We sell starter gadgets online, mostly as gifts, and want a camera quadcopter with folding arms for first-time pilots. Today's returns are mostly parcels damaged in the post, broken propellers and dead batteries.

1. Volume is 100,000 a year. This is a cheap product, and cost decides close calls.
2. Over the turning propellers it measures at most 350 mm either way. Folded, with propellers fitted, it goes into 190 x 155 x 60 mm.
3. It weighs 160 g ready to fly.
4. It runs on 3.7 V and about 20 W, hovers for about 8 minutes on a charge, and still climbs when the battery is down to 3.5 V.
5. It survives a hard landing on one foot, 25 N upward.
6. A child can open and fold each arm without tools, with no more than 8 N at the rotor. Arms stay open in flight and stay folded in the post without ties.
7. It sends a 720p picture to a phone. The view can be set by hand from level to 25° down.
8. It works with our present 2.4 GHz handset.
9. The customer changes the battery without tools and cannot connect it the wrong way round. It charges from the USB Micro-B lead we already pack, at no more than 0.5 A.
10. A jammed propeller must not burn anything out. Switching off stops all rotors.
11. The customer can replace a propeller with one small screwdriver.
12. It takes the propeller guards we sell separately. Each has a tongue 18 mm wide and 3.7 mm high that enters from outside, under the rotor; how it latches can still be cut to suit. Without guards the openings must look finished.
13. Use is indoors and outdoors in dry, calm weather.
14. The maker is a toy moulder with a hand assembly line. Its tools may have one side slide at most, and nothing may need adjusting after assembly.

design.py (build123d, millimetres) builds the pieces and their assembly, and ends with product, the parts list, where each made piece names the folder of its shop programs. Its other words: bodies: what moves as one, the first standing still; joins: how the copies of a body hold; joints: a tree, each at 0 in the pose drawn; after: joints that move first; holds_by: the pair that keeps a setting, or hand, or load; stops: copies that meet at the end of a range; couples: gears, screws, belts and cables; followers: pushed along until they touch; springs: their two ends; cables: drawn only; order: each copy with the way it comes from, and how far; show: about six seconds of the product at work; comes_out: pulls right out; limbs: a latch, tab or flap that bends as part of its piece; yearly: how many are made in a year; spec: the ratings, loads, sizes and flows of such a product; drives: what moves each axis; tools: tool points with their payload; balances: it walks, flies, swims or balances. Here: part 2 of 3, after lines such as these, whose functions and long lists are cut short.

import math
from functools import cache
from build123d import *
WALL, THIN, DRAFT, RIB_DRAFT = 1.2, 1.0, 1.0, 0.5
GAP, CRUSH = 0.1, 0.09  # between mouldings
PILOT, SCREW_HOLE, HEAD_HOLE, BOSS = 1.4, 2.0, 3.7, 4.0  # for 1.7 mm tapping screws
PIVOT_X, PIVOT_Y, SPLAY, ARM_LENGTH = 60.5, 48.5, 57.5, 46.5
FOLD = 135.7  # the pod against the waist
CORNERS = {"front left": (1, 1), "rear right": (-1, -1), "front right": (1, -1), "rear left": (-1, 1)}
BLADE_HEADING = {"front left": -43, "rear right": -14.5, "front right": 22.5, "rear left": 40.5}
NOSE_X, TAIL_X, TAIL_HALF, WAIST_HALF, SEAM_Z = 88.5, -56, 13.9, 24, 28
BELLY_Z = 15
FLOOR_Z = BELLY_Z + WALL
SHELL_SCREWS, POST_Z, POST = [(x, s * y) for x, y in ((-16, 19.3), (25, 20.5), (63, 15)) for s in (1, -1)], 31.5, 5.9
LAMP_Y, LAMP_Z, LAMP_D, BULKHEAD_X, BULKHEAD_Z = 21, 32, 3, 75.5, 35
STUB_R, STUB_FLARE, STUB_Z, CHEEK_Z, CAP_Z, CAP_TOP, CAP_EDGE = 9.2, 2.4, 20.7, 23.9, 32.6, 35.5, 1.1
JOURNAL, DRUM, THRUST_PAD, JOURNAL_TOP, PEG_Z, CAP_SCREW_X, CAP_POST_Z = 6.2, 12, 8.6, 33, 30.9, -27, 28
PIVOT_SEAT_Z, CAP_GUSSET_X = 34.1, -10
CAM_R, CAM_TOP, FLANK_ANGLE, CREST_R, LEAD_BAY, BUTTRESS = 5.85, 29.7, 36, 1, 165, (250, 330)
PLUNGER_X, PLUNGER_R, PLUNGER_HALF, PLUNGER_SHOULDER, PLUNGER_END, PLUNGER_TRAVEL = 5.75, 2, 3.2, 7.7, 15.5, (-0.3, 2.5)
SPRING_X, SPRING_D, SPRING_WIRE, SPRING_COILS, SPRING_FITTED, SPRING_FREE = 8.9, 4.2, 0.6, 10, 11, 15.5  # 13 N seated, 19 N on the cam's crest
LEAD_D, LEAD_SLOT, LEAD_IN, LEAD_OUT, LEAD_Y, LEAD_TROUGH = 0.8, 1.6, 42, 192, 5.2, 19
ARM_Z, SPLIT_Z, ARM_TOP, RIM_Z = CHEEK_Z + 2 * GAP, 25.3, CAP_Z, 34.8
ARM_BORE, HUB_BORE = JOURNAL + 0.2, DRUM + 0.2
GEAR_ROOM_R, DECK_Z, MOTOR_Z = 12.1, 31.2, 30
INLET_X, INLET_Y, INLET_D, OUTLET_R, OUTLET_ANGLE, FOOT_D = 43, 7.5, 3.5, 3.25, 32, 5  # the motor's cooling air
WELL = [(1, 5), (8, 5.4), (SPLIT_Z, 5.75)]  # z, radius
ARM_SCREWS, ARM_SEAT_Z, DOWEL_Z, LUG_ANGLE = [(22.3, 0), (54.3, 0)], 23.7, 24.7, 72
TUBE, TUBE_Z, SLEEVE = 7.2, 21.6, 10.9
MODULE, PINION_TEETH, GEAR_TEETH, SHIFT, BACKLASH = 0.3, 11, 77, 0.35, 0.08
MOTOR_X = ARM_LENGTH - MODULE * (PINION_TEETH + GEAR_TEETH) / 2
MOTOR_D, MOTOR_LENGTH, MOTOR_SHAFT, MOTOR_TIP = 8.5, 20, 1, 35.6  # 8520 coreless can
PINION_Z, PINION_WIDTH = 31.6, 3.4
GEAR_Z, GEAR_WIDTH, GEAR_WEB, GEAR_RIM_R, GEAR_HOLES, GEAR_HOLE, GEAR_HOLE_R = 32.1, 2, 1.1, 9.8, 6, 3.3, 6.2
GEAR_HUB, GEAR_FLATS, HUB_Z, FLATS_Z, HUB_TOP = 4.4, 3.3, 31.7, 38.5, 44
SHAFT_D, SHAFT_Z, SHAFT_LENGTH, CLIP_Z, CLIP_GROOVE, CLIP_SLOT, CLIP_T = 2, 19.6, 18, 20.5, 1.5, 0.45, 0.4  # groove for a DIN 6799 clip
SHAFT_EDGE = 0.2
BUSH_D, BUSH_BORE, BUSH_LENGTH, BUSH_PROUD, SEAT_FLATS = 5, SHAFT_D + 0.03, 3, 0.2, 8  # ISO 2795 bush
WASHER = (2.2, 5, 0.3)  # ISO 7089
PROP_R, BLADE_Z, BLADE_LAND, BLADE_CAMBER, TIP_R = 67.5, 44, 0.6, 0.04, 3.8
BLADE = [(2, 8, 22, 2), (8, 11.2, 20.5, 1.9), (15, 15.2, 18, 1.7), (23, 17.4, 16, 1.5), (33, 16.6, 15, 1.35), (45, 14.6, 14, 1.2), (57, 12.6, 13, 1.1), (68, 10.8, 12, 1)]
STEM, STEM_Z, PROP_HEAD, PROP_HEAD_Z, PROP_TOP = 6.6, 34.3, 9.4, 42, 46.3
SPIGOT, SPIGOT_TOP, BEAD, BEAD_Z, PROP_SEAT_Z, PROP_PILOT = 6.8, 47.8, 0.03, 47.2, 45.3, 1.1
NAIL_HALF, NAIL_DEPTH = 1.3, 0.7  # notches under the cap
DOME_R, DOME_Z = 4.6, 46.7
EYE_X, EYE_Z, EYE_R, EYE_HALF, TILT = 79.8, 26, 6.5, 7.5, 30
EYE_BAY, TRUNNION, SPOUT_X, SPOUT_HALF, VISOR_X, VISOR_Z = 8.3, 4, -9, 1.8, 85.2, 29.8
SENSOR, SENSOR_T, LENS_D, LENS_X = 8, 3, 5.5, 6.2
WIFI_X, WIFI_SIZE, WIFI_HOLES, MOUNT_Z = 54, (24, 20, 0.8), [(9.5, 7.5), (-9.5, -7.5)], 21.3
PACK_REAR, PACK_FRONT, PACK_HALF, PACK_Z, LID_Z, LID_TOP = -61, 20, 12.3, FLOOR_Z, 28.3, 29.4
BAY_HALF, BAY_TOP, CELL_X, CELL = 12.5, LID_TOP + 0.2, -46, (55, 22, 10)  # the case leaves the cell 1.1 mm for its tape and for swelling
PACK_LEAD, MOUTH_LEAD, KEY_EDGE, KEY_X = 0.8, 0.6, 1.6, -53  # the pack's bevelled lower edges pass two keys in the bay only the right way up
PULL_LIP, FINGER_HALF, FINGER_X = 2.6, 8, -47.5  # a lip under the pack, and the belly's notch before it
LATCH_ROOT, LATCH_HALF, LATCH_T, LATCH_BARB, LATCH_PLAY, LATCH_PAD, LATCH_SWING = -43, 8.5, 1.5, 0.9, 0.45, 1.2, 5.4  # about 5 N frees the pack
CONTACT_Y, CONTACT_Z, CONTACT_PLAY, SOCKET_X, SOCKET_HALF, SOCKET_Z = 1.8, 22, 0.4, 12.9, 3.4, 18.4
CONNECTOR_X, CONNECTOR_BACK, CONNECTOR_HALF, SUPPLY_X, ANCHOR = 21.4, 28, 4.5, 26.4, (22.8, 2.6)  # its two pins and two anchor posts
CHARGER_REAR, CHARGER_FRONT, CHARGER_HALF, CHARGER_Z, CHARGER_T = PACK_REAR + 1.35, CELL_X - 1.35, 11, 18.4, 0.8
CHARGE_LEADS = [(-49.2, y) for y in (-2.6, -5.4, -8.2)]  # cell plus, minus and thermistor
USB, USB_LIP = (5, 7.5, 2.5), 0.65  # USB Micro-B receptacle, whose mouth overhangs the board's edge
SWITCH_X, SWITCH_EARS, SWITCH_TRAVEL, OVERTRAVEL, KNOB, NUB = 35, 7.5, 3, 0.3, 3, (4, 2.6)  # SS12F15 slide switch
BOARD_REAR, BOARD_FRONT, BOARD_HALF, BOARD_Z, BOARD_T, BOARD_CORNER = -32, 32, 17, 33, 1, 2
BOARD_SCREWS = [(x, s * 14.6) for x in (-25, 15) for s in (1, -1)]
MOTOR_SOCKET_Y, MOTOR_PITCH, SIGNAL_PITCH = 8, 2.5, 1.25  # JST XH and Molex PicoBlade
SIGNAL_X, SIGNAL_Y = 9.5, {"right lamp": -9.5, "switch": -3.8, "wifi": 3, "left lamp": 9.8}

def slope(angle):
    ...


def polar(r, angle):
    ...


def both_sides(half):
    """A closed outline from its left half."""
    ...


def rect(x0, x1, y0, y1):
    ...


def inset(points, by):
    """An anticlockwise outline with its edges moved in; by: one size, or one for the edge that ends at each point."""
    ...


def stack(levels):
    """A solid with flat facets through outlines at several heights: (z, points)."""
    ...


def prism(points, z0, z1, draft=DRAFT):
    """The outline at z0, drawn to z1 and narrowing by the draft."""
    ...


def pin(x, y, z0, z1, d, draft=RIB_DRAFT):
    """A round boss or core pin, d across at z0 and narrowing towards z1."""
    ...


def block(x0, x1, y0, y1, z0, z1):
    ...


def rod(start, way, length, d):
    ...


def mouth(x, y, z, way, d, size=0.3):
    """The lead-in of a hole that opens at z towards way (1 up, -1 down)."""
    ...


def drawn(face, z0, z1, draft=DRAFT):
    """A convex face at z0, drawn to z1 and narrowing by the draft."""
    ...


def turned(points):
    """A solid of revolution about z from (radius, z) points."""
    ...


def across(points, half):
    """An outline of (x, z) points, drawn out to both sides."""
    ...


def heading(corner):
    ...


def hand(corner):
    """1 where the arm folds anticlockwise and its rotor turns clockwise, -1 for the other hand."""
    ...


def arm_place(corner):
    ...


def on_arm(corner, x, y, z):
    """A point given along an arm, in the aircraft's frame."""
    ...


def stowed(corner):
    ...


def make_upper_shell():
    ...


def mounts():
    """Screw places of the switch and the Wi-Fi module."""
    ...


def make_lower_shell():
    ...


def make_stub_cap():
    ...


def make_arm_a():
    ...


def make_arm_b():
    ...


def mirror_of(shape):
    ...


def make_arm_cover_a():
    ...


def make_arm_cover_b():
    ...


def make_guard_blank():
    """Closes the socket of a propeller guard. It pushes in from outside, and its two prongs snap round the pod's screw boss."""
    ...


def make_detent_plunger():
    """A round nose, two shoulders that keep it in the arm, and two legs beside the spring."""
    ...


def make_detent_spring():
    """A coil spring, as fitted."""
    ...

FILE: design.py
# ---- Rotor drives
def spur_outline(teeth, shift, addendum=1.0):
    """Involute teeth at 20 degrees, the first on +x."""
    pitch, pressure = MODULE * teeth / 2, math.radians(20)
    base, tip, root = pitch * math.cos(pressure), pitch + MODULE * (addendum + shift), pitch - MODULE * (1.25 - shift)
    thick = MODULE * (math.pi / 2 + 2 * shift * math.tan(pressure)) - BACKLASH / 2

    def flank(r, centre, side):
        roll = math.acos(min(base / r, 1))
        return polar(r, centre + side * math.degrees(thick / (2 * pitch) + math.tan(pressure) - pressure - math.tan(roll) + roll))

    start, edges = max(base, root), []
    for k in range(teeth):
        centre = 360 * k / teeth
        for side in (-1, 1):
            edges.append(Edge.make_three_point_arc(*(flank(r, centre, side) for r in (start, (start + tip) / 2, tip))))
            if start > root:
                edges.append(Edge.make_line(flank(root, centre, side), flank(start, centre, side)))
        edges.append(Edge.make_line(flank(tip, centre, -1), flank(tip, centre, 1)))
        edges.append(Edge.make_line(flank(root, centre, 1), flank(root, centre + 360 / teeth, -1)))
    face = Face(Wire(edges))
    return face if face.normal_at().Z > 0 else -face


def flats(across, z0, z1, draft):
    """The two pieces that flats take off a hub. They key the propeller, so its screw carries no torque."""
    return [prism(rect(-5, 5, s * across / 2, s * 5), z0, z1, draft) for s in (1, -1)]


@cache
def make_main_gear():
    face, sink = GEAR_Z + GEAR_WIDTH, (GEAR_WIDTH - GEAR_WEB) / 2
    with BuildPart() as gear:
        extrude(Pos(0, 0, GEAR_Z) * spur_outline(GEAR_TEETH, -SHIFT), amount=GEAR_WIDTH)
        add([pin(0, 0, face, face - sink, 2 * GEAR_RIM_R, 10), pin(0, 0, GEAR_Z, GEAR_Z + sink, 2 * GEAR_RIM_R, 10)], mode=Mode.SUBTRACT)
        with PolarLocations(GEAR_HOLE_R, GEAR_HOLES):
            add(pin(0, 0, face, GEAR_Z, GEAR_HOLE, DRAFT), mode=Mode.SUBTRACT)
        add(turned([(0, HUB_Z), (GEAR_HUB / 2, HUB_Z), (GEAR_HUB / 2 + 0.05, GEAR_Z + 1), (GEAR_HUB / 2 - 0.05, HUB_TOP - 0.3), (GEAR_HUB / 2 - 0.35, HUB_TOP), (0, HUB_TOP)]))
        add(flats(GEAR_FLATS + 0.05, FLATS_Z, HUB_TOP, -RIB_DRAFT), mode=Mode.SUBTRACT)
        add([pin(0, 0, HUB_Z, SHAFT_Z + SHAFT_LENGTH, SHAFT_D - 0.05, 0), mouth(0, 0, HUB_Z, -1, SHAFT_D - 0.05, 0.2), pin(0, 0, HUB_Z, HUB_TOP, PROP_PILOT, 0)], mode=Mode.SUBTRACT)
    return gear.part


@cache
def make_pinion():
    with BuildPart() as pinion:
        extrude(spur_outline(PINION_TEETH, SHIFT, 0.9), amount=PINION_WIDTH)
        # The six flats of the bore crush on the motor's shaft
        with BuildSketch():
            RegularPolygon((MOTOR_SHAFT - 0.06) / 2, 6, major_radius=False)
        extrude(amount=PINION_WIDTH, mode=Mode.SUBTRACT)
        add(mouth(0, 0, 0, -1, MOTOR_SHAFT - 0.04, 0.15), mode=Mode.SUBTRACT)
    return pinion.part


@cache
def make_rotor_shaft():
    """Hardened and ground, and knurled where the main gear sits; the knurl is drawn smooth."""
    r, low, high = SHAFT_D / 2, CLIP_Z - SHAFT_Z, CLIP_Z - SHAFT_Z + CLIP_SLOT
    neck = [(r, low), (CLIP_GROOVE / 2, low), (CLIP_GROOVE / 2, high), (r, high)]
    with BuildPart() as shaft:
        with BuildSketch(Plane.XZ):
            Polygon((0, 0), (r - SHAFT_EDGE, 0), (r, SHAFT_EDGE), *neck, (r, SHAFT_LENGTH - SHAFT_EDGE), (r - SHAFT_EDGE, SHAFT_LENGTH), (0, SHAFT_LENGTH), align=None)
        revolve(axis=Axis.Z)
    return shaft.part


def blade_line(r, width, pitch):
    """Trailing edge, middle and leading edge of a blade's camber line, for a rotor that turns anticlockwise."""
    rise = width / 2 * slope(pitch)
    return [Vector(r, -width / 2, BLADE_Z - rise), Vector(r, 0, BLADE_Z + BLADE_CAMBER * width), Vector(r, width / 2, BLADE_Z + rise)]


def blade_section(r, width, pitch, thick):
    upper, lower = ([p + Vector(0, 0, s * t / 2) for p, t in zip(blade_line(r, width, pitch), (BLADE_LAND, thick, BLADE_LAND))] for s in (1, -1))
    return Face(Wire([Edge.make_three_point_arc(*upper), Edge.make_line(upper[2], lower[2]), Edge.make_three_point_arc(*lower[::-1]), Edge.make_line(lower[0], upper[0])]))


@cache
def make_propeller_ccw():
    with BuildPart() as blade:
        loft([blade_section(*row) for row in BLADE])
        with BuildSketch(Plane.XY.offset(STEM_Z)) as plan:
            Polygon(*both_sides([(PROP_R, BLADE[-1][1] / 2 + 0.15), (0, 13)]), align=None)
            fillet(plan.vertices().group_by(Axis.X)[-1], TIP_R)
        extrude(amount=20, mode=Mode.INTERSECT)
    with BuildPart() as prop:
        add(turned([(0, STEM_Z), (STEM / 2 - 0.05, STEM_Z), (STEM / 2 + 0.07, PROP_HEAD_Z - 1.3), (PROP_HEAD / 2 - 0.05, PROP_HEAD_Z), (PROP_HEAD / 2, BLADE_Z), (PROP_HEAD / 2 - 0.05, PROP_TOP),
                    (SPIGOT / 2, PROP_TOP), (SPIGOT / 2, BEAD_Z), (SPIGOT / 2 + BEAD, BEAD_Z + 0.2), (SPIGOT / 2 - 0.1, SPIGOT_TOP), (0, SPIGOT_TOP)]))
        with PolarLocations(0, 2):
            add(blade.part)
        socket = pin(0, 0, STEM_Z, HUB_TOP, GEAR_HUB + 0.2) - flats(GEAR_FLATS + 0.15, FLATS_Z + 0.3, HUB_TOP + 1, -RIB_DRAFT)
        add([socket, mouth(0, 0, STEM_Z, -1, GEAR_HUB + 0.2, 0.2), pin(0, 0, HUB_TOP, PROP_SEAT_Z, 1.6, 0), pin(0, 0, SPIGOT_TOP, PROP_SEAT_Z, SPIGOT - 2.2, DRAFT)], mode=Mode.SUBTRACT)
        with PolarLocations(0, 2, 90):
            add(prism(rect(SPIGOT / 2 + GAP, PROP_HEAD, -NAIL_HALF, NAIL_HALF), PROP_TOP - NAIL_DEPTH, PROP_TOP, -3), mode=Mode.SUBTRACT)
    return prop.part


@cache
def make_propeller_cw():
    with BuildPart() as prop:
        add(mirror_of(make_propeller_ccw()))
    return prop.part


@cache
def make_rotor_cap():
    skirt, bore, socket = DOME_Z - PROP_TOP, SPIGOT / 2 + 0.17, SPIGOT_TOP - PROP_TOP + GAP
    with BuildPart() as cap:
        with BuildSketch(Plane.XZ):
            with BuildLine():
                Polyline((0, skirt + DOME_R), (0, skirt + DOME_R - 1.1))
                RadiusArc((0, skirt + DOME_R - 1.1), (bore, socket), DOME_R - 1.05)
                Polyline((bore, socket), (bore, 0.25), (bore + 0.25, 0), (DOME_R + 0.02, 0), (DOME_R, skirt))
                RadiusArc((DOME_R, skirt), (0, skirt + DOME_R), -DOME_R)
            make_face()
        revolve(axis=Axis.Z)
        # Three ribs pass the low ring on the propeller's spigot and grip behind it; about 20 N pulls the cap off
        grip, top = (SPIGOT - CRUSH) / 2, BEAD_Z - PROP_TOP - 0.05
        barb = turned([(bore + 0.1, 0.15), (bore + 0.1, top + 0.33), (grip, top), (grip, 0.5)]) & block(0, DOME_R, -0.6, 0.6, 0, socket)
        with PolarLocations(0, 3):
            add(barb)
    return cap.part


# ---- Camera, battery case, switch slider and board
EYE_PIN = (-3.7, 3)


@cache
def make_camera_half():
    """Half of the camera's barrel, with z along the tilt axis and x along the lens; two of them face each other."""
    end, (px, py) = EYE_HALF - 1.1, EYE_PIN
    with BuildPart() as half:
        add([pin(0, 0, 0, EYE_HALF, 2 * EYE_R, DRAFT), prism(rect(SPOUT_X, -EYE_R + 1, -SPOUT_HALF, SPOUT_HALF), 0, 2)])
        add(turned([(0, EYE_HALF), (TRUNNION / 2, EYE_HALF), (TRUNNION / 2, EYE_BAY + 1.2), (TRUNNION / 2 - 0.3, EYE_BAY + 1.5), (0, EYE_BAY + 1.5)]))
        add([pin(0, 0, 0, end, 2 * (EYE_R - 1.1), DRAFT), pin(0, 0, end, EYE_BAY + 0.4, TRUNNION - 2)], mode=Mode.SUBTRACT)
        # The sensor's nest and the halves' round pin and hexagon socket
        nest = [prism(rect(-SENSOR_T / 2 - 0.1 - THIN, -SENSOR_T / 2 - 0.1, -6, 6), 1.2, end + 0.3, -RIB_DRAFT), prism(rect(SENSOR_T / 2 + 0.1, SENSOR_T / 2 + 0.1 + THIN, -6, 6), 3, end + 0.3, -RIB_DRAFT)]
        nest += [prism(rect(-2, 2, s * 2, s * (2 + THIN)), SENSOR / 2 + 0.05, end + 0.3, -RIB_DRAFT) for s in (1, -1)]
        nest += [pin(px, s * py, 0, end + 0.3, 3.4, -RIB_DRAFT) for s in (1, -1)]
        add([rib & pin(0, 0, 0, EYE_HALF, 2 * EYE_R - 1, 0) for rib in nest])
        add(pin(px, py, 0, -1.7, 1.25, 0) + pin(px, py, -1.7, -2, 1.25, 30))
        add([Pos(px, -py) * prism([polar(0.65, a) for a in range(0, 360, 60)], 0, 3, 0), rod((3, 0, 0), (1, 0, 0), 5, LENS_D + GAP), rod((-4.5, 0, 0), (-1, 0, 0), 6, 1.6)], mode=Mode.SUBTRACT)
    return half.part


def pack_outline():
    with BuildSketch() as outline:
        with Locations(((PACK_REAR + PACK_FRONT) / 2, 0)):
            RectangleRounded(PACK_FRONT - PACK_REAR, 2 * PACK_HALF, 1.5)
    return outline.sketch.face()


@cache
def tray_form():
    """The outside of the pack: bevelled lower edges, a lead-in at the nose, and the lip that a finger draws it by."""
    low = [(PACK_Z, KEY_EDGE + GAP, PACK_LEAD + GAP), (PACK_Z + KEY_EDGE + 1, GAP - 1, PACK_LEAD + GAP - KEY_EDGE - 1), (LID_Z, -2, -3)]
    with BuildPart() as form:
        add(drawn(pack_outline(), LID_Z, PACK_Z, RIB_DRAFT))
        add(stack([(z, rect(PACK_REAR - 1, PACK_FRONT - nose, side - PACK_HALF, PACK_HALF - side)) for z, side, nose in low]), mode=Mode.INTERSECT)
        add(prism(rect(PACK_REAR + 0.15, PACK_REAR + 1.65, -FINGER_HALF, FINGER_HALF), PACK_Z, PACK_Z - PULL_LIP, 3))
    return form.part


def charge_window(reach=2.0):
    """Lets a USB Micro-B plug through the pack's rear wall."""
    _, wide, high = USB
    return Plane.YZ.offset(PACK_REAR + WALL + 0.3) * Pos(0, CHARGER_Z + CHARGER_T + high / 2) * prism(rect(-wide / 2 - 0.2, wide / 2 + 0.2, -high / 2 - 0.2, high / 2 + 0.2), 0, -reach, -DRAFT)


@cache
def make_battery_tray():
    floor, front, half = PACK_Z + THIN, PACK_FRONT - THIN - GAP, PACK_HALF - THIN
    room = [(floor, 1.1, 0.1), (floor + 1, 0.1, 0.09), (LID_Z, 0, 0)]
    with BuildPart() as tray:
        add(tray_form())
        add(stack([(z, rect(PACK_REAR + WALL + end, front - end, side - half, half - side)) for z, side, end in room]), mode=Mode.SUBTRACT)
        # Ribs at both ends of the cell and behind the socket, and rests for the charge board
        add(prism(rect(CELL_X - 0.2 - THIN, CELL_X - 0.2, -half - 0.3, half + 0.3), floor + 4.5, floor - 0.5, -RIB_DRAFT) & (Pos(0, 0, 0.5) * tray_form()))
        for s in (1, -1):
            for x in (CELL_X + CELL[0] + 0.2, SOCKET_X - GAP - THIN):
                add(prism(rect(x, x + THIN, s * (CONTACT_Y + 1.3), s * (half + 0.3)), floor + 6, floor - 0.5, -RIB_DRAFT) & (Pos(0, 0, 0.5) * tray_form()))
            add(prism(rect(PACK_REAR + 0.8, CELL_X - 0.6, s * (half - 1.6), s * (half + 0.3)), CHARGER_Z, floor - 0.5, -DRAFT) & (Pos(0, 0, 0.5) * tray_form()))
        # Notches for the latch, which bottoms there, and for the socket
        swing = (LATCH_ROOT - PACK_REAR) * slope(LATCH_SWING)
        add(prism(rect(PACK_REAR - 1, PACK_REAR + 3, -LATCH_HALF - 0.5, LATCH_HALF + 0.5), LID_TOP - LATCH_T - swing - GAP, LID_Z + 1, -DRAFT), mode=Mode.SUBTRACT)
        add(prism(rect(front - 1, PACK_FRONT + 1, -SOCKET_HALF - 0.05, SOCKET_HALF + 0.05), SOCKET_Z, LID_Z + 1, -RIB_DRAFT), mode=Mode.SUBTRACT)
        add(charge_window(), mode=Mode.SUBTRACT)
    return tray.part


@cache
def make_battery_lid():
    catch, under = TAIL_X + WALL + LATCH_PLAY, LID_TOP - LATCH_T
    with BuildPart() as lid:
        add(drawn(pack_outline(), LID_Z, LID_TOP, 3))
        add(across([(PACK_FRONT - PACK_LEAD, LID_TOP), (PACK_FRONT, LID_TOP - MOUTH_LEAD), (PACK_FRONT, LID_TOP)], PACK_HALF), mode=Mode.SUBTRACT)
        # The thumb latch: a thick tongue between two slits on a cross rib, with a barb behind the tail's wall
        add([prism(rect(PACK_REAR - 1, LATCH_ROOT, s * LATCH_HALF, s * (LATCH_HALF + THIN)), LID_Z, LID_TOP, -3) for s in (1, -1)], mode=Mode.SUBTRACT)
        add([prism(rect(PACK_REAR, LATCH_ROOT + 1, -LATCH_HALF, LATCH_HALF), LID_Z, under, 3), prism(rect(LATCH_ROOT, LATCH_ROOT + 3, 1.3 - PACK_HALF, PACK_HALF - 1.3), LID_Z, under, 3)])
        add(across([(catch, LID_TOP), (catch + 3.5, LID_TOP), (catch + 0.5, LID_TOP + LATCH_BARB), (catch + 0.02, LID_TOP + LATCH_BARB)], LATCH_HALF - 2.5))
        add(prism(rect(PACK_REAR + GAP, PACK_REAR + 1.7, -LATCH_HALF + 2.5, LATCH_HALF - 2.5), LID_TOP, LID_TOP + LATCH_PAD, 8))
        # Pegs that locate the lid in the tray; the rear two hold the charge board down
        for x, z, draft in ((PACK_REAR + 1.3, CHARGER_Z + CHARGER_T + GAP, RIB_DRAFT), (PACK_FRONT - 5.2, LID_Z - 1.5, 3)):
            add([prism(rect(x, x + 4, s * (PACK_HALF - 2.3), s * (PACK_HALF - 1.1)), LID_Z, z, draft) for s in (1, -1)])
    return lid.part


@cache
def make_charge_board():
    with BuildPart() as board:
        with BuildSketch():
            with Locations(((CHARGER_REAR + CHARGER_FRONT) / 2, 0)):
                RectangleRounded(CHARGER_FRONT - CHARGER_REAR, 2 * CHARGER_HALF, 0.5)
            with Locations((CHARGER_REAR, 0)):
                RectangleRounded(2 * USB_LIP, USB[1] + 2, 0.5, mode=Mode.SUBTRACT)
        extrude(amount=CHARGER_T)
    return board.part


@cache
def make_switch_slider():
    plate = FLOOR_Z + GAP
    with BuildPart() as slider:
        add(prism(rect(-3.2, 3.2, -3.7, 3.7), plate, plate + THIN))
        add(prism(rect(-NUB[0] / 2, NUB[0] / 2, -NUB[1] / 2, NUB[1] / 2), plate, BELLY_Z - 0.8))
        add(prism(rect(-2.6, 2.6, -2.6, 2.6), plate + THIN, MOUNT_Z - 1.3))
        add(prism(inset(rect(-KNOB / 2, KNOB / 2, -KNOB / 2, KNOB / 2), 0.02), MOUNT_Z, plate + THIN, 0), mode=Mode.SUBTRACT)
    return slider.part


@cache
def make_flight_board():
    with BuildPart() as board:
        with BuildSketch():
            with Locations(((BOARD_REAR + BOARD_FRONT) / 2, 0)):
                RectangleRounded(BOARD_FRONT - BOARD_REAR, 2 * BOARD_HALF, BOARD_CORNER)
            with Locations(*BOARD_SCREWS):
                Circle(SCREW_HOLE / 2, mode=Mode.SUBTRACT)
        extrude(amount=BOARD_T)
    return board.part


# ---- Bought parts; the pins that sockets and the bay connector put through the board are left off
def make_screw(d, length):
    """A pan-head tapping screw with a cross recess."""
    head, high = 1.9 * d / 2, 0.83 * d
    with BuildPart() as screw:
        add(turned([(0, -length), (0.1 * d, -length), (d / 2, 0.8 * d - length), (d / 2, 0), (head, 0), (head, 0.55 * high), (0.68 * head, high), (0, high)]))
        with BuildSketch(Plane.XY.offset(high)):
            Rectangle(d, 0.25 * d)
            Rectangle(0.25 * d, d)
        extrude(amount=-0.6 * high, mode=Mode.SUBTRACT)
    return screw.part


def make_motor_can():
    """z = 0 is the front face."""
    r = MOTOR_D / 2
    return turned([(0, -MOTOR_LENGTH), (r, -MOTOR_LENGTH), (r, -0.3), (r - 0.3, 0), (1.3, 0), (1.3, 0.5), (0.52, 0.5), (0.52, 2 - MOTOR_LENGTH), (0, 2 - MOTOR_LENGTH)])


def make_motor_shaft():
    r, tip = MOTOR_SHAFT / 2, MOTOR_TIP - MOTOR_Z
    return turned([(0, 2.1 - MOTOR_LENGTH), (r, 2.1 - MOTOR_LENGTH), (r, tip - 0.15), (r - 0.15, tip), (0, tip)])


def make_bush():
    r, bore, edge = BUSH_D / 2, BUSH_BORE / 2, 0.2
    return turned([(bore + edge, 0), (r - edge, 0), (r, edge), (r, BUSH_LENGTH - edge), (r - edge, BUSH_LENGTH), (bore + edge, BUSH_LENGTH), (bore, BUSH_LENGTH - edge), (bore, edge)])


def make_washer():
    bore, outside, thick = WASHER
    return turned(rect(bore / 2, outside / 2, 0, thick))


def make_e_clip():
    with BuildPart() as clip:
        with BuildSketch():
            Circle(2)
            Circle(CLIP_GROOVE / 2, mode=Mode.SUBTRACT)
            Polygon((0, -0.62), (0.5, -0.62), (2.2, -1), (2.2, 1), (0.5, 0.62), (0, 0.62), align=None, mode=Mode.SUBTRACT)
        extrude(amount=CLIP_T)
    return clip.part


def make_foot():
    return turned([(0, -WELL[0][0]), (FOOT_D / 2 - 0.4, -WELL[0][0]), (FOOT_D / 2, 0), (0, 0)])


def make_o_ring(bore, cord):
    with BuildPart() as ring:
        Torus((bore + cord) / 2, cord / 2)
    return ring.part


def make_lamp():
    with BuildPart() as lamp:
        add(turned([(0, 0), (1.9, 0), (1.9, 1), (LAMP_D / 2, 1), (LAMP_D / 2, 5.16), (0, 5.16)]))
        fillet(lamp.edges().sort_by(Axis.Z)[-1], LAMP_D / 2 - 0.1)
        add([block(-0.25, 0.25, s, s * 1.5, -4, 0) for s in (1, -1)])
    return lamp.part


def make_camera_module():
    with BuildPart() as camera:
        Box(SENSOR_T, SENSOR, SENSOR)
        add(rod((0, 0, 0), (1, 0, 0), LENS_X, LENS_D))
        add(rod((LENS_X - 0.4, 0, 0), (1, 0, 0), 1, 2.6), mode=Mode.SUBTRACT)
    return camera.part


def make_wifi_module():
    length, width, thick = WIFI_SIZE
    with BuildPart() as module:
        with BuildSketch():
            RectangleRounded(length, width, 1)
            with Locations(*WIFI_HOLES):
                Circle(SCREW_HOLE / 2, mode=Mode.SUBTRACT)
        extrude(amount=thick)
        add([block(-6.5, 5.5, -6.5, 6.5, thick, thick + 2), block(-11, -8, -0.5, 6.5, thick, thick + 3.5), block(6.5, 10, -3.5, 3.5, thick, thick + 1.8)])
    return module.part


def make_cell():
    with BuildPart() as cell:
        Box(*CELL, align=(Align.MIN, Align.CENTER, Align.MIN))
        fillet(cell.edges().filter_by(Axis.X), 2)
    return cell.part


BLADE_T, BLADE_H, BLADE_TIP = 0.6, 3, PACK_FRONT - 4.5


def contact_bar(y, rows):
    """Along x at a contact's height, through rows (x, how far it stands out from a blade's section)."""
    outline = rect(y - BLADE_T / 2, y + BLADE_T / 2, CONTACT_Z - BLADE_H / 2, CONTACT_Z + BLADE_H / 2)
    return Plane.YZ * stack([(x, inset(outline, -out)) for x, out in rows])


def make_pack_socket():
    """Two wide slots with funnels; a sprung contact stands in each."""
    with BuildPart() as socket:
        add([block(SOCKET_X, PACK_FRONT - 1.25, -SOCKET_HALF - 1.2, SOCKET_HALF + 1.2, PACK_Z + THIN, LID_Z), block(PACK_FRONT - 2, PACK_FRONT, -SOCKET_HALF, SOCKET_HALF, SOCKET_Z, LID_Z - 1)])
        add([contact_bar(s * CONTACT_Y, [(BLADE_TIP - 0.5, CONTACT_PLAY), (PACK_FRONT - 0.8, CONTACT_PLAY), (PACK_FRONT, 2 * CONTACT_PLAY)]) for s in (1, -1)], mode=Mode.SUBTRACT)
        face = CONTACT_Y - BLADE_T / 2
        contact = prism([(BLADE_TIP, face - 0.5), (PACK_FRONT - 0.8, face - 0.5), (BLADE_TIP + 2, face), (BLADE_TIP + 1.3, face)], CONTACT_Z - 1.2, CONTACT_Z + 1.2, 0)
        add([contact, mirror_of(contact)])
    return socket.part


def make_bay_connector():
    outline, bottom = rect(CONNECTOR_X, CONNECTOR_BACK, -CONNECTOR_HALF, CONNECTOR_HALF), CONTACT_Z - 3
    with BuildPart() as connector:
        add(stack([(bottom, inset(outline, 0.5)), (bottom + 0.5, outline), (BOARD_Z, outline)]))
        add([contact_bar(s * CONTACT_Y, [(BLADE_TIP, -0.2), (BLADE_TIP + 0.7, 0), (CONNECTOR_X, 0)]) for s in (1, -1)])
    return connector.part


def make_charge_socket():
    """USB Micro-B receptacle; its mouth at the origin, towards -x."""
    deep, wide, high = USB
    with BuildPart() as socket:
        with BuildSketch(Plane.YZ):
            Polygon(*[(y, z) for z, y in both_sides([(0, wide / 2 - 0.9), (0.9, wide / 2), (high, wide / 2)])], align=None)
        extrude(amount=deep, dir=(1, 0, 0))
        with BuildSketch(Plane.YZ):
            Polygon(*[(y, z) for z, y in both_sides([(0.3, wide / 2 - 1.05), (1.05, wide / 2 - 0.3), (high - 0.35, wide / 2 - 0.3)])], align=None)
        extrude(amount=3.5, dir=(1, 0, 0), mode=Mode.SUBTRACT)
        add(block(0.8, 3.5, -2.5, 2.5, 1.3, 1.9))
    return socket.part


def make_switch_body():
    """z = 0 is the face of its plate; the knob points down."""
    with BuildPart() as switch:
        add([block(-2.85, 2.85, -9.8, 9.8, 0, 0.5), block(-2.85, 2.85, -5.3, 5.3, 0, 5.5), *[block(-0.4, 0.4, y - 0.2, y + 0.2, 5.5, 8) for y in (-3, 0, 3)]])
        add([block(-1.56, 1.56, -3.06, 3.06, 0, 2.05), *[pin(0, s * SWITCH_EARS, 0, 0.5, SCREW_HOLE, 0) for s in (1, -1)]], mode=Mode.SUBTRACT)
    return switch.part


def make_switch_knob():
    half = KNOB / 2
    return block(-half, half, -half, half, FLOOR_Z + GAP + THIN - MOUNT_Z, 2)

XH_MOUTH, XH_END, XH_AXIS, PICO_TOP = 9.2, 10.8, 3, 5.9


def make_motor_socket():
    """The pins' row at the origin, the mouth towards +x."""
    with BuildPart() as socket:
        add([block(2.2, XH_MOUTH, -3.7, 3.7, 0, 6.1), *[block(-2.3, 2.2, s * 2.9, s * 3.7, 0, 3.5) for s in (1, -1)]])
        add([block(-0.3, 2.2, s * MOTOR_PITCH / 2 - 0.3, s * MOTOR_PITCH / 2 + 0.3, XH_AXIS - 0.3, XH_AXIS + 0.3) for s in (1, -1)])
        add([block(-0.3, 0.3, s * MOTOR_PITCH / 2 - 0.3, s * MOTOR_PITCH / 2 + 0.3, 0, XH_AXIS) for s in (1, -1)])
        add([block(3, XH_MOUTH, -2.85, 2.85, 0.95, 5.05), block(5, XH_MOUTH, -0.6, 0.6, 5, 6.1)], mode=Mode.SUBTRACT)
    return socket.part


def make_motor_plug():
    with BuildPart() as plug:
        add([block(3, XH_END, -2.86, 2.86, 0.94, 5.06), block(XH_END - 0.8, XH_END, -3.65, 3.65, 0.94, 5.06), block(5.2, XH_END, -0.5, 0.5, 5, 5.8)])
    return plug.part


def make_signal_socket(pins):
    half = (pins - 1) * SIGNAL_PITCH / 2 + 1.5
    with BuildPart() as socket:
        add(block(-1.6, 1.6, -half, half, 0, 4.2))
        add([block(-1.1, 1.1, 0.5 - half, half - 0.5, 1.7, 4.2), block(1, 1.6, -0.5, 0.5, 2.5, 4.2)], mode=Mode.SUBTRACT)
    return socket.part


def make_signal_plug(pins):
    half = (pins - 1) * SIGNAL_PITCH / 2 + 1.01
    with BuildPart() as plug:
        add([block(-1.11, 1.11, -half, half, 1.7, PICO_TOP), block(1, 1.55, -0.4, 0.4, 2.6, PICO_TOP)])
    return plug.part


# ---- Places
BOARD_TOP = BOARD_Z + BOARD_T
UPSIDE_DOWN = Rot(180, 0, 0)
LEFT_HANDED, RIGHT_HANDED = ([c for c in CORNERS if hand(c) == h] for h in (1, -1))
TWO_PIN = ["left lamp", "right lamp", "switch"]
SPRING_Z = (SPLIT_Z + CAM_TOP) / 2


def rotor_place(corner):
    return arm_place(corner) * Pos(ARM_LENGTH, 0) * Rot(0, 0, BLADE_HEADING[corner] - heading(corner))


def pinion_place(corner):
    """A gap of the pinion faces a tooth of the gear."""
    turn = 180 / PINION_TEETH - (BLADE_HEADING[corner] - heading(corner) - 180) * GEAR_TEETH / PINION_TEETH
    return arm_place(corner) * Pos(MOTOR_X, 0, PINION_Z) * Rot(0, 0, turn)


def socket_place(corner):
    sx, sy = CORNERS[corner]
    return Pos((BOARD_FRONT if sx > 0 else BOARD_REAR) - sx * XH_MOUTH, sy * MOTOR_SOCKET_Y, BOARD_TOP) * Rot(0, 0, 90 - 90 * sx)


def signal_place(name):
    return Pos(SIGNAL_X, SIGNAL_Y[name], BOARD_TOP)


if __name__ == "__main__":
    screw, short_screw, long_screw, small_screw = make_screw(1.7, 6), make_screw(1.7, 5), make_screw(1.7, 8), make_screw(1.4, 6)
    can, spindle, clip, foot, lamp = make_motor_can(), make_motor_shaft(), make_e_clip(), make_foot(), make_lamp()
    ring, bush, washer = make_o_ring(TRUNNION, 1), make_bush(), make_washer()
    motor_socket, motor_plug, signal_socket, signal_plug = make_motor_socket(), make_motor_plug(), make_signal_socket(2), make_signal_plug(2)
    eye = Pos(EYE_X, 0, EYE_Z)
    assembly = Compound(children=[
        Location() * make_lower_shell(),  # Lower shell-1
        Location() * make_upper_shell(),  # Upper shell-1
        *[arm_place(c) * make_stub_cap() for c in CORNERS],  # Stub cap
        *[arm_place(c) * make_arm_a() for c in LEFT_HANDED],  # Arm A
        *[arm_place(c) * make_arm_b() for c in RIGHT_HANDED],  # Arm B
        *[arm_place(c) * make_arm_cover_a() for c in LEFT_HANDED],  # Arm cover A
        *[arm_place(c) * make_arm_cover_b() for c in RIGHT_HANDED],  # Arm cover B
        *[arm_place(c) * make_guard_blank() for c in CORNERS],  # Guard blank
        *[arm_place(c) * make_detent_plunger() for c in CORNERS],  # Detent plunger
        *[arm_place(c) * Pos(SPRING_X, 0, SPRING_Z) * Rot(0, 90, 0) * make_detent_spring() for c in CORNERS],  # Detent spring
        *[arm_place(c) * Pos(ARM_LENGTH, 0, z) * bush for c in CORNERS for z in (HUB_Z - GAP - BUSH_LENGTH, TUBE_Z - BUSH_PROUD)],  # Bush
        *[arm_place(c) * Pos(MOTOR_X, 0, MOTOR_Z) * can for c in RIGHT_HANDED],  # Motor can
        *[arm_place(c) * Pos(MOTOR_X, 0, MOTOR_Z) * spindle for c in RIGHT_HANDED],  # Motor shaft
        *[arm_place(c) * Pos(MOTOR_X, 0, MOTOR_Z) * can for c in LEFT_HANDED],  # Motor can CCW
        *[arm_place(c) * Pos(MOTOR_X, 0, MOTOR_Z) * spindle for c in LEFT_HANDED],  # Motor shaft CCW
        *[pinion_place(c) * make_pinion() for c in CORNERS],  # Pinion
        *[rotor_place(c) * make_main_gear() for c in CORNERS],  # Main gear
        *[rotor_place(c) * Pos(0, 0, SHAFT_Z) * make_rotor_shaft() for c in CORNERS],  # Rotor shaft
        *[arm_place(c) * Pos(ARM_LENGTH, 0, CLIP_Z + (CLIP_SLOT - CLIP_T) / 2) * Rot(0, 0, 90) * clip for c in CORNERS],  # E-clip
        *[arm_place(c) * Pos(ARM_LENGTH, 0, CLIP_Z + (CLIP_SLOT + CLIP_T) / 2) * washer for c in CORNERS],  # Thrust washer
        *[rotor_place(c) * make_propeller_cw() for c in LEFT_HANDED],  # Propeller CW
        *[rotor_place(c) * make_propeller_ccw() for c in RIGHT_HANDED],  # Propeller CCW
        *[rotor_place(c) * Pos(0, 0, PROP_SEAT_Z) * small_screw for c in CORNERS],  # Propeller screw
        *[rotor_place(c) * Pos(0, 0, PROP_TOP) * make_rotor_cap() for c in CORNERS],  # Rotor cap
        *[arm_place(c) * Pos(MOTOR_X, 0, WELL[0][0]) * foot for c in CORNERS],  # Foot
        *[arm_place(c) * Pos(x, y, ARM_SEAT_Z) * UPSIDE_DOWN * screw for c in CORNERS for x, y in ARM_SCREWS],  # Arm screw
        *[arm_place(c) * Pos(0, 0, PIVOT_SEAT_Z) * long_screw for c in CORNERS],  # Pivot screw
        *[arm_place(c) * Pos(CAP_SCREW_X, 0, CAP_POST_Z - WALL) * UPSIDE_DOWN * screw for c in CORNERS],  # Cap screw
        *[Pos(x, y, POST_Z - WALL) * UPSIDE_DOWN * screw for x, y in SHELL_SCREWS],  # Shell screw
        *[Pos(BULKHEAD_X - 1.03, s * LAMP_Y, LAMP_Z) * Rot(0, 90, 0) * lamp for s in (1, -1)],  # Lamp
        *[eye * Rot(-90 * s, 0, 0) * make_camera_half() for s in (1, -1)],  # Camera half
        eye * make_camera_module(),  # Camera module-1
        *[eye * Pos(0, s * (EYE_HALF + EYE_BAY) / 2, 0) * Rot(90, 0, 0) * ring for s in (1, -1)],  # O-ring
        Pos(WIFI_X, 0, MOUNT_Z) * make_wifi_module(),  # Wi-Fi module-1
        Pos(SWITCH_X, 0, MOUNT_Z) * make_switch_body(),  # Switch body-1
        Pos(SWITCH_X, SWITCH_TRAVEL / 2, MOUNT_Z) * make_switch_knob(),  # Switch knob-1
        Pos(SWITCH_X, SWITCH_TRAVEL / 2, 0) * make_switch_slider(),  # Switch slider-1
        Location() * make_bay_connector(),  # Bay connector-1
        *[Pos(x, y, MOUNT_Z + t) * short_screw for (x, y), t in zip(mounts(), (0.5, 0.5, WIFI_SIZE[2], WIFI_SIZE[2]))],  # Mount screw
        Pos(0, 0, BOARD_Z) * make_flight_board(),  # Flight board-1
        *[Pos(x, y, BOARD_TOP) * screw for x, y in BOARD_SCREWS],  # Board screw
        *[socket_place(c) * motor_socket for c in CORNERS],  # Motor socket
        *[socket_place(c) * motor_plug for c in CORNERS],  # Motor plug
        *[signal_place(name) * signal_socket for name in TWO_PIN],  # Signal socket
        *[signal_place(name) * signal_plug for name in TWO_PIN],  # Signal plug
        signal_place("wifi") * make_signal_socket(4),  # Wi-Fi socket-1
        signal_place("wifi") * make_signal_plug(4),  # Wi-Fi plug-1
        Location() * make_battery_tray(),  # Battery tray-1
        Location() * make_battery_lid(),  # Battery lid-1
        Pos(CELL_X, 0, PACK_Z + THIN) * make_cell(),  # Cell-1
        Location() * make_pack_socket(),  # Pack socket-1
        Pos(0, 0, CHARGER_Z) * make_charge_board(),  # Charge board-1
        Pos(CHARGER_REAR, 0, CHARGER_Z + CHARGER_T) * make_charge_socket(),  # Charge socket-1
    ])


# ---- The product
UP, DOWN = [0, 0, 1], [0, 0, -1]
RATIO = GEAR_TEETH / PINION_TEETH
# A motor of 18,000 rpm a volt and 0.3 ohm, behind 0.06 ohm of leads, plug, MOSFET and shunt, and 0.04 ohm of cell and contacts that all four share.
# In hover a rotor turns 5,600 rpm for 43 g; its motor gives 0.8 mN m at 1.65 A and loses 1.2 W. With all these losses full throttle
# gives 66 g a rotor on a fresh cell (at the 2.5 A limit), 58 g and 6,500 rpm at 3.7 V, and 53 g at 3.5 V.
MOTOR_RATED, MOTOR_PEAK, MOTOR_RPM, MESH = 0.00084, 0.00124, 45500, 0.9  # N m at 1.75 A and at 2.5 A, loaded speed, efficiency


def copies(name, *numbers):
    return [f"{name}-{n}" for n in numbers]


def corner_copies(corner):
    """The names of what belongs to one corner."""
    k = list(CORNERS).index(corner) + 1
    kind, turn, motor, n = ("A", "CW", " CCW", k) if hand(corner) > 0 else ("B", "CCW", "", k - 2)
    shared = ["Stub cap", "Guard blank", "Detent plunger", "Detent spring", "Pinion", "Main gear", "Rotor shaft", "Thrust washer", "E-clip",
              "Propeller screw", "Rotor cap", "Foot", "Pivot screw", "Cap screw", "Motor socket", "Motor plug"]
    return {"Arm": f"Arm {kind}-{n}", "Cover": f"Arm cover {kind}-{n}", "Propeller": f"Propeller {turn}-{n}", **{name: f"{name}-{k}" for name in shared},
            "Motor can": f"Motor can{motor}-{n}", "Motor shaft": f"Motor shaft{motor}-{n}",
            "Upper bush": f"Bush-{2 * k - 1}", "Lower bush": f"Bush-{2 * k}", "Beam screw": f"Arm screw-{2 * k - 1}", "Pod screw": f"Arm screw-{2 * k}"}


NAMES = {c: corner_copies(c) for c in CORNERS}


def of(corner, *names):
    return [NAMES[corner][name] for name in names]


def every(name):
    return [NAMES[c][name] for c in CORNERS]


def rotor_turn(corner, lie):
    """The turn of a rotor that lays its blades at that angle to x, with its arm open."""
    return (hand(corner) * (BLADE_HEADING[corner] - lie)) % 180


def fold_joint(corner):
    sx, sy = CORNERS[corner]
    beside = next(c for c in CORNERS if CORNERS[c] == (-sx, sy))
    parked = {f"{corner} rotor": rotor_turn(corner, -hand(corner) * FOLD), f"{beside} rotor": rotor_turn(beside, heading(beside) + 90 * hand(beside) - 30 * hand(beside))}
    return {"name": f"{corner} fold", "type": "hinge", "on": "body", "moves": f"{corner} arm", "at": on_arm(corner, 0, 0, SEAM_Z), "axis": [0, 0, hand(corner)],
            "range": [0, FOLD], "after": parked, "holds_by": [NAMES[corner]["Detent plunger"], "Lower shell-1"]}


def leads(d, colours, way, start=None, end=None):
    """Leads that lie side by side along a way of (body, point, pitch)."""
    points = [Vector(p) for _, p, _ in way]
    ahead = [((points[k] - points[k - 1]).normalized() + (points[k + 1] - points[k]).normalized()).normalized() for k in range(1, len(way) - 1)]
    ahead = [Vector(start) if start else (points[1] - points[0]).normalized(), *ahead, Vector(end) if end else (points[-1] - points[-2]).normalized()]
    chords = [points[min(k + 1, len(way) - 1)] - points[max(k - 1, 0)] for k in range(len(way))]
    aside = [Vector(-c.Y, c.X, 0).normalized() if math.hypot(c.X, c.Y) > 0.1 else Vector(0, 1, 0) for c in chords]
    return [{"d": d, "finish": f"{colour} plastic",
             "through": [[body, list(p + side * pitch * (k - (len(colours) - 1) / 2)), list(to)] for (body, _, pitch), p, side, to in zip(way, points, aside, ahead)]}
            for k, colour in enumerate(colours)]


def motor_leads(corner):
    """From the can's base up the duct, along the beam's ceiling, over the cam and round the journal, down through the drum, along the stub's trough and up to the plug.
    Plus (red, or white on an anticlockwise motor) is pin 2 of every plug."""
    sx, sy = CORNERS[corner]
    base, high, low, ring, pitch = MOTOR_Z - MOTOR_LENGTH, ARM_TOP - WALL - 0.5, STUB_Z + WALL + 0.5, (JOURNAL + HUB_BORE) / 4, LEAD_D - 0.03
    duct = [(28.5, 0, z) for z in (base, base + 1.5, 23.5, 25)]
    beam = [(26.6, 0.6, 27.2), (24.6, 4, 29.2), *[(x, LEAD_Y, high) for x in (21.5, 19.5, 9, 6.8)]]
    hub = [(*polar(r, angle), high) for r, angle in ((7, LEAD_IN), (5.7, LEAD_IN + 1), (ring, 65), (ring, 100))]
    in_arm = [(33.2, 0, base), (30.8, 0, base - 2.4), *duct, *beam, *hub]
    drum = [(*polar(ring, 150), high), (*polar(ring, LEAD_OUT - 3), 27.5), (*polar(ring, LEAD_OUT), 24.2)]
    in_stub = [*drum, *[(*polar(r, LEAD_OUT), low) for r in (6.5, 8, LEAD_TROUGH - 1, LEAD_TROUGH + 1)], (CAP_SCREW_X, -5.7, 23.5)]
    plug = list((socket_place(corner) * Pos(XH_END, 0, XH_AXIS)).position)
    in_body = [(sx * 46, sy * 16.8, 28.5), (sx * 44, sy * 12.8, 31.8), (sx * 41.5, sy * 9.3, 35), (plug[0] + sx * 3.5, plug[1], plug[2])]
    way = [(f"{corner} arm", on_arm(corner, *p), pitch) for p in in_arm] + [("body", on_arm(corner, *p), pitch) for p in in_stub]
    way += [("body", p, 1.2) for p in in_body] + [("body", plug, MOTOR_PITCH)]
    return leads(LEAD_D, ("white", "black") if hand(corner) > 0 else ("red", "blue"), way, DOWN, [-sx, 0, 0])


def charge_leads():
    """Plus, minus and thermistor, from the charge board over the cell's rib to the cell."""
    top = CHARGER_Z + CHARGER_T
    return [lead for colour, (x, y) in zip(("red", "black", "yellow"), CHARGE_LEADS)
            for lead in leads(0.6, (colour,), [("battery", p, 0) for p in ((x, y, top), (x + 0.5, y, top + 3), (CELL_X, y, top + 4.5))], UP, [1, 0, 0])]


def signal_leads(name, colours, way, last_pitch, end):
    """From a plug on the flight board, forward under the roof."""
    y, top = SIGNAL_Y[name], BOARD_TOP + PICO_TOP
    start = [("body", p, SIGNAL_PITCH) for p in ((SIGNAL_X, y, top), (SIGNAL_X + 3, y, top + 3))]
    return leads(0.6, colours, start + [("body", p, 0.7) for p in way[:-1]] + [("body", way[-1], last_pitch)], UP, end)


def arm_steps(corner):
    def put(way, travel, *names):
        return {"put": of(corner, *names), "from": way, "travel": travel}

    return [
        {"group": f"{corner} motor", "steps": [{"put": of(corner, "Motor can", "Motor shaft")}, put(UP, 10, "Pinion")]},
        {"group": f"{corner} gear", "steps": [{"put": of(corner, "Main gear")}, put(DOWN, 15, "Rotor shaft")]},
        {"group": f"{corner} arm", "steps": [
            {"put": of(corner, "Arm")}, put(UP, 10, "Upper bush"), put(DOWN, 10, "Lower bush"),
            {"put": [f"@{corner} motor"], "from": DOWN, "travel": 20}, {"put": [f"@{corner} gear"], "from": UP, "travel": 20},
            put(DOWN, 10, "Thrust washer"), put([*polar(1, heading(corner) - 90), 0], 20, "E-clip"), put(DOWN, 15, "Detent plunger"), put(DOWN, 15, "Detent spring"),
            put(DOWN, 25, "Cover"), put(DOWN, 32, "Beam screw", "Pod screw"), put([*polar(1, heading(corner)), 0], 15, "Guard blank"), put(DOWN, 5, "Foot")]}]


def lowered(*names, way=UP, travel=40):
    return {"put": list(names), "from": way, "travel": travel}


PARKED, PACKED = 45, 3  # how the blades lie to x before the arms fold, and when they are stowed


def rotors(turn):
    return {**{f"{c} rotor": rotor_turn(c, PARKED * CORNERS[c][1]) + turn for c in CORNERS}, **{f"{c} fold": 0 for c in CORNERS}}


def packed():
    return {**{f"{c} rotor": rotors(stowed(c) + CORNERS[c][0] * (PARKED - PACKED))[f"{c} rotor"] for c in CORNERS}, **{f"{c} fold": stowed(c) for c in CORNERS}}


def moulded(folder, material="ABS", finish="#1f1c1b plastic"):
    return {"folder": folder, "material": material, "finish": finish}


def unit(name, grams, finish, material="PA6"):
    return {"bought": name, "grams": grams, "finish": finish, "material": material}


MOTOR_CW = "coreless brushed DC motor 8520, clockwise (red plus, blue minus), 18,000 rpm a volt, 3.7 V 2.5 A, 1 mm shaft"
MOTOR_CCW = "coreless brushed DC motor 8520, anticlockwise (white plus, black minus), 18,000 rpm a volt, 3.7 V 2.5 A, 1 mm shaft"
SWITCH = "slide switch SS12F15 with detent, 50 V 0.5 A"

product = {
    "name": "Folding camera quadcopter",
    "yearly": 100000,
    "pieces": {
        "Lower shell": moulded("lower_shell"), "Upper shell": moulded("upper_shell"), "Stub cap": moulded("stub_cap"),
        "Arm A": moulded("arm_a"), "Arm B": moulded("arm_b"), "Arm cover A": moulded("arm_cover_a"), "Arm cover B": moulded("arm_cover_b"),
        "Guard blank": moulded("guard_blank"), "Camera half": moulded("camera_half"), "Switch slider": moulded("switch_slider"),
        "Battery tray": moulded("battery_tray"), "Battery lid": moulded("battery_lid"),
        "Propeller CW": moulded("propeller_cw", "PP"), "Propeller CCW": moulded("propeller_ccw", "PP"),
        "Rotor cap": moulded("rotor_cap", finish="chrome"),
        "Main gear": moulded("main_gear", "acetal (POM)", "black plastic"), "Pinion": moulded("pinion", "PA6", "black plastic"),
        "Rotor shaft": {"folder": "rotor_shaft", "material": "stainless steel 420", "finish": "stainless steel"},
        "Detent plunger": moulded("detent_plunger", "acetal (POM)", "white plastic"),
        "Detent spring": {"folder": "detent_spring", "material": "spring steel", "finish": "steel"},
        "Flight board": {"folder": "flight_board", "material": "FR4", "finish": "green plastic"},
        "Charge board": {"folder": "charge_board", "material": "FR4", "finish": "green plastic"},
        "Bush": unit("oil-impregnated sintered bronze bush ISO 2795, 2 x 5 x 3", 0.32, "bronze", "sintered bronze"),
        "Motor can": unit(MOTOR_CW, 4.85, "nickel", "steel"), "Motor shaft": unit(MOTOR_CW, 0.15, "steel", "steel"),
        "Motor can CCW": unit(MOTOR_CCW, 4.85, "nickel", "steel"), "Motor shaft CCW": unit(MOTOR_CCW, 0.15, "steel", "steel"),
        "Cell": unit("lithium polymer cell 102255, 3.7 V 900 mAh 25C, with thermistor and protection circuit against over-charge, deep discharge and short circuit", 24, "aluminium", "aluminium"),
        "Pack socket": unit("two-pole blade battery socket, 3.6 mm pitch, 12 A", 0.9, "black plastic"),
        "Bay connector": unit("two-pole blade battery connector, 3.6 mm pitch, right-angle board mount with two anchor posts, 12 A", 1.1, "black plastic"),
        "Charge socket": unit("USB Micro-B receptacle Molex 105017-0001, 5 V 1.8 A", 0.25, "nickel", "steel"),
        "Camera module": unit("720p camera module, 8 x 8 mm, with lens", 0.8, "black plastic"),
        "Wi-Fi module": unit("2.4 GHz Wi-Fi video module, 3.7 V 0.9 W", 3.5, "blue plastic", "FR4"),
        "Switch body": unit(SWITCH, 0.8, "steel", "steel"), "Switch knob": unit(SWITCH, 0.1, "black plastic"),
        "Motor socket": unit("JST XH socket S2B-XH-A, 3 A", 0.3, "white plastic"), "Motor plug": unit("JST XH plug XHP-2, 3 A", 0.2, "white plastic"),
        "Signal socket": unit("Molex PicoBlade socket 53047-0210, 1 A", 0.06, "white plastic"), "Signal plug": unit("Molex PicoBlade plug 51021-0200, 1 A", 0.04, "white plastic"),
        "Wi-Fi socket": unit("Molex PicoBlade socket 53047-0410, 1 A", 0.1, "white plastic"), "Wi-Fi plug": unit("Molex PicoBlade plug 51021-0400, 1 A", 0.07, "white plastic"),
        "Lamp": {"bought": "LED 3", "finish": "red plastic"}, "O-ring": {"bought": "ORING 4x1"}, "Thrust washer": {"bought": "ISO7089 M2"},
        "Foot": {"bought": "FOOT 5x1"}, "E-clip": {"bought": "DIN6799 1.5"},
        **{name: {"bought": "TAPPING 1.7x6"} for name in ("Arm screw", "Cap screw", "Board screw", "Shell screw")},
        "Pivot screw": {"bought": "TAPPING 1.7x8"}, "Mount screw": {"bought": "TAPPING 1.7x5"}, "Propeller screw": {"bought": "TAPPING 1.4x6"},
    },
    "bodies": {
        "body": ["Lower shell-1", "Upper shell-1"],
        **{f"{c} arm": of(c, "Arm", "Cover", "Guard blank", "Detent spring", "Upper bush", "Lower bush", "Motor can", "Foot", "Beam screw", "Pod screw") for c in CORNERS},
        **{f"{c} propeller": of(c, "Main gear", "Rotor shaft", "Thrust washer", "E-clip", "Propeller", "Propeller screw", "Rotor cap") for c in CORNERS},
        **{f"{c} plunger": of(c, "Detent plunger") for c in CORNERS},
        **{f"{c} armature": of(c, "Motor shaft", "Pinion") for c in CORNERS},
        "camera": [*copies("Camera half", 1, 2), "Camera module-1", *copies("O-ring", 1, 2)],
        "battery": ["Battery tray-1", "Battery lid-1", "Cell-1", "Pack socket-1", "Charge board-1", "Charge socket-1"],
        "slider": ["Switch knob-1", "Switch slider-1"],
    },
    "joins": [
        *[[*of(c, a, b), "press"] for c in CORNERS for a, b in (("Upper bush", "Arm"), ("Lower bush", "Arm"), ("Motor can", "Arm"), ("Pinion", "Motor shaft"),
                                                               ("Rotor shaft", "Main gear"), ("Rotor cap", "Propeller"))],
        *[[*of(c, "Foot", "Cover"), "glue"] for c in CORNERS],  # self-adhesive
        *[[*of(c, "Guard blank", "Arm"), "snap"] for c in CORNERS], ["Charge socket-1", "Charge board-1", "solder"],
        *[[socket, "Flight board-1", "solder"] for socket in (*every("Motor socket"), *copies("Signal socket", 1, 2, 3), "Wi-Fi socket-1", "Bay connector-1")],
        *[[*of(c, "Motor plug", "Motor socket"), "press"] for c in CORNERS],
        *[[f"Signal plug-{k}", f"Signal socket-{k}", "press"] for k in (1, 2, 3)], ["Wi-Fi plug-1", "Wi-Fi socket-1", "press"],
        *[[lamp, "Lower shell-1", "glue"] for lamp in copies("Lamp", 1, 2)],  # hot-melt
        ["Camera half-1", "Camera half-2", "press"], ["Switch knob-1", "Switch slider-1", "press"],
        ["Battery lid-1", "Battery tray-1", "weld"],  # ultrasonic; drawn as welded, without its energy director
        ["Cell-1", "Battery tray-1", "glue"],  # double-sided tape
    ],
    "joints": [
        *[fold_joint(c) for c in CORNERS],
        *[{"name": f"{c} rotor", "type": "hinge", "on": f"{c} arm", "moves": f"{c} propeller", "at": on_arm(c, ARM_LENGTH, 0, SEAM_Z), "axis": [0, 0, -hand(c)]} for c in CORNERS],
        *[{"name": f"{c} motor", "type": "hinge", "on": f"{c} arm", "moves": f"{c} armature", "at": on_arm(c, MOTOR_X, 0, SEAM_Z), "axis": [0, 0, -hand(c)]} for c in CORNERS],
        *[{"name": f"{c} detent", "type": "slide", "on": f"{c} arm", "moves": f"{c} plunger", "at": on_arm(c, SPRING_X, 0, SPRING_Z), "axis": [*polar(1, heading(c)), 0],
           "range": list(PLUNGER_TRAVEL)} for c in CORNERS],
        {"name": "lens tilt", "type": "hinge", "on": "body", "moves": "camera", "at": [EYE_X, 0, EYE_Z], "axis": [0, 1, 0], "range": [0, TILT], "holds_by": ["O-ring-1", "Lower shell-1"]},
        {"name": "battery", "type": "slide", "on": "body", "moves": "battery", "at": [0, 0, CONTACT_Z], "axis": [-1, 0, 0], "range": [0, PACK_FRONT - TAIL_X + 2],
         "comes_out": True, "after": {"latch": LATCH_SWING}},
        {"name": "power", "type": "slide", "on": "body", "moves": "slider", "at": [SWITCH_X, 0, FLOOR_Z], "axis": [0, -1, 0], "range": [0, SWITCH_TRAVEL], "holds_by": ["Switch knob-1", "Switch body-1"]},
    ],
    "limbs": [{"name": "latch", "of": "Battery lid-1", "box": [[PACK_REAR - 1, -LATCH_HALF - 0.4, LID_TOP - LATCH_T - 0.2], [LATCH_ROOT, LATCH_HALF + 0.4, LID_TOP + 2]],
               "at": [LATCH_ROOT, 0, LID_TOP - LATCH_T / 2], "axis": [0, -1, 0], "range": [0, LATCH_SWING]}],
    "stops": [
        *[{"joint": f"{c} fold", "at": at, "between": [NAMES[c]["Arm"], shell]} for c in CORNERS for at, shell in ((0, "Lower shell-1"), (FOLD, "Lower shell-1"))],
        {"joint": "lens tilt", "at": 0, "between": ["Camera half-1", "Lower shell-1"]}, {"joint": "lens tilt", "at": TILT, "between": ["Camera half-1", "Upper shell-1"]},
        {"joint": "battery", "at": 0, "between": ["Battery tray-1", "Lower shell-1"]},
        *[{"joint": "power", "at": at, "between": ["Switch knob-1", "Switch body-1"]} for at in (0, SWITCH_TRAVEL)],
    ],
    "couples": [{"follows": f"{c} motor", "drive": f"{c} rotor", "ratio": -RATIO, "between": of(c, "Pinion", "Main gear")} for c in CORNERS],
    "followers": [{"joint": f"{c} detent", "between": [NAMES[c]["Detent plunger"], "Lower shell-1"], "toward": -1} for c in CORNERS],
    "springs": [{"copy": NAMES[c]["Detent spring"], "from": [f"{c} plunger", on_arm(c, SPRING_X, 0, SPRING_Z)],
                 "to": [f"{c} arm", on_arm(c, SPRING_X + SPRING_FITTED, 0, SPRING_Z)]} for c in CORNERS],
    "drives": [{"joint": f"{c} rotor", "by": of(c, "Motor can", "Motor shaft"), "rated": MOTOR_RATED * RATIO * MESH, "peak": MOTOR_PEAK * RATIO * MESH,
                "speed": MOTOR_RPM * 6 / RATIO, "brake": False} for c in CORNERS],
    "tools": [{"on": "Camera module-1", "at": [EYE_X + LENS_X, 0, EYE_Z], "payload_kg": 0}],
    "balances": True,
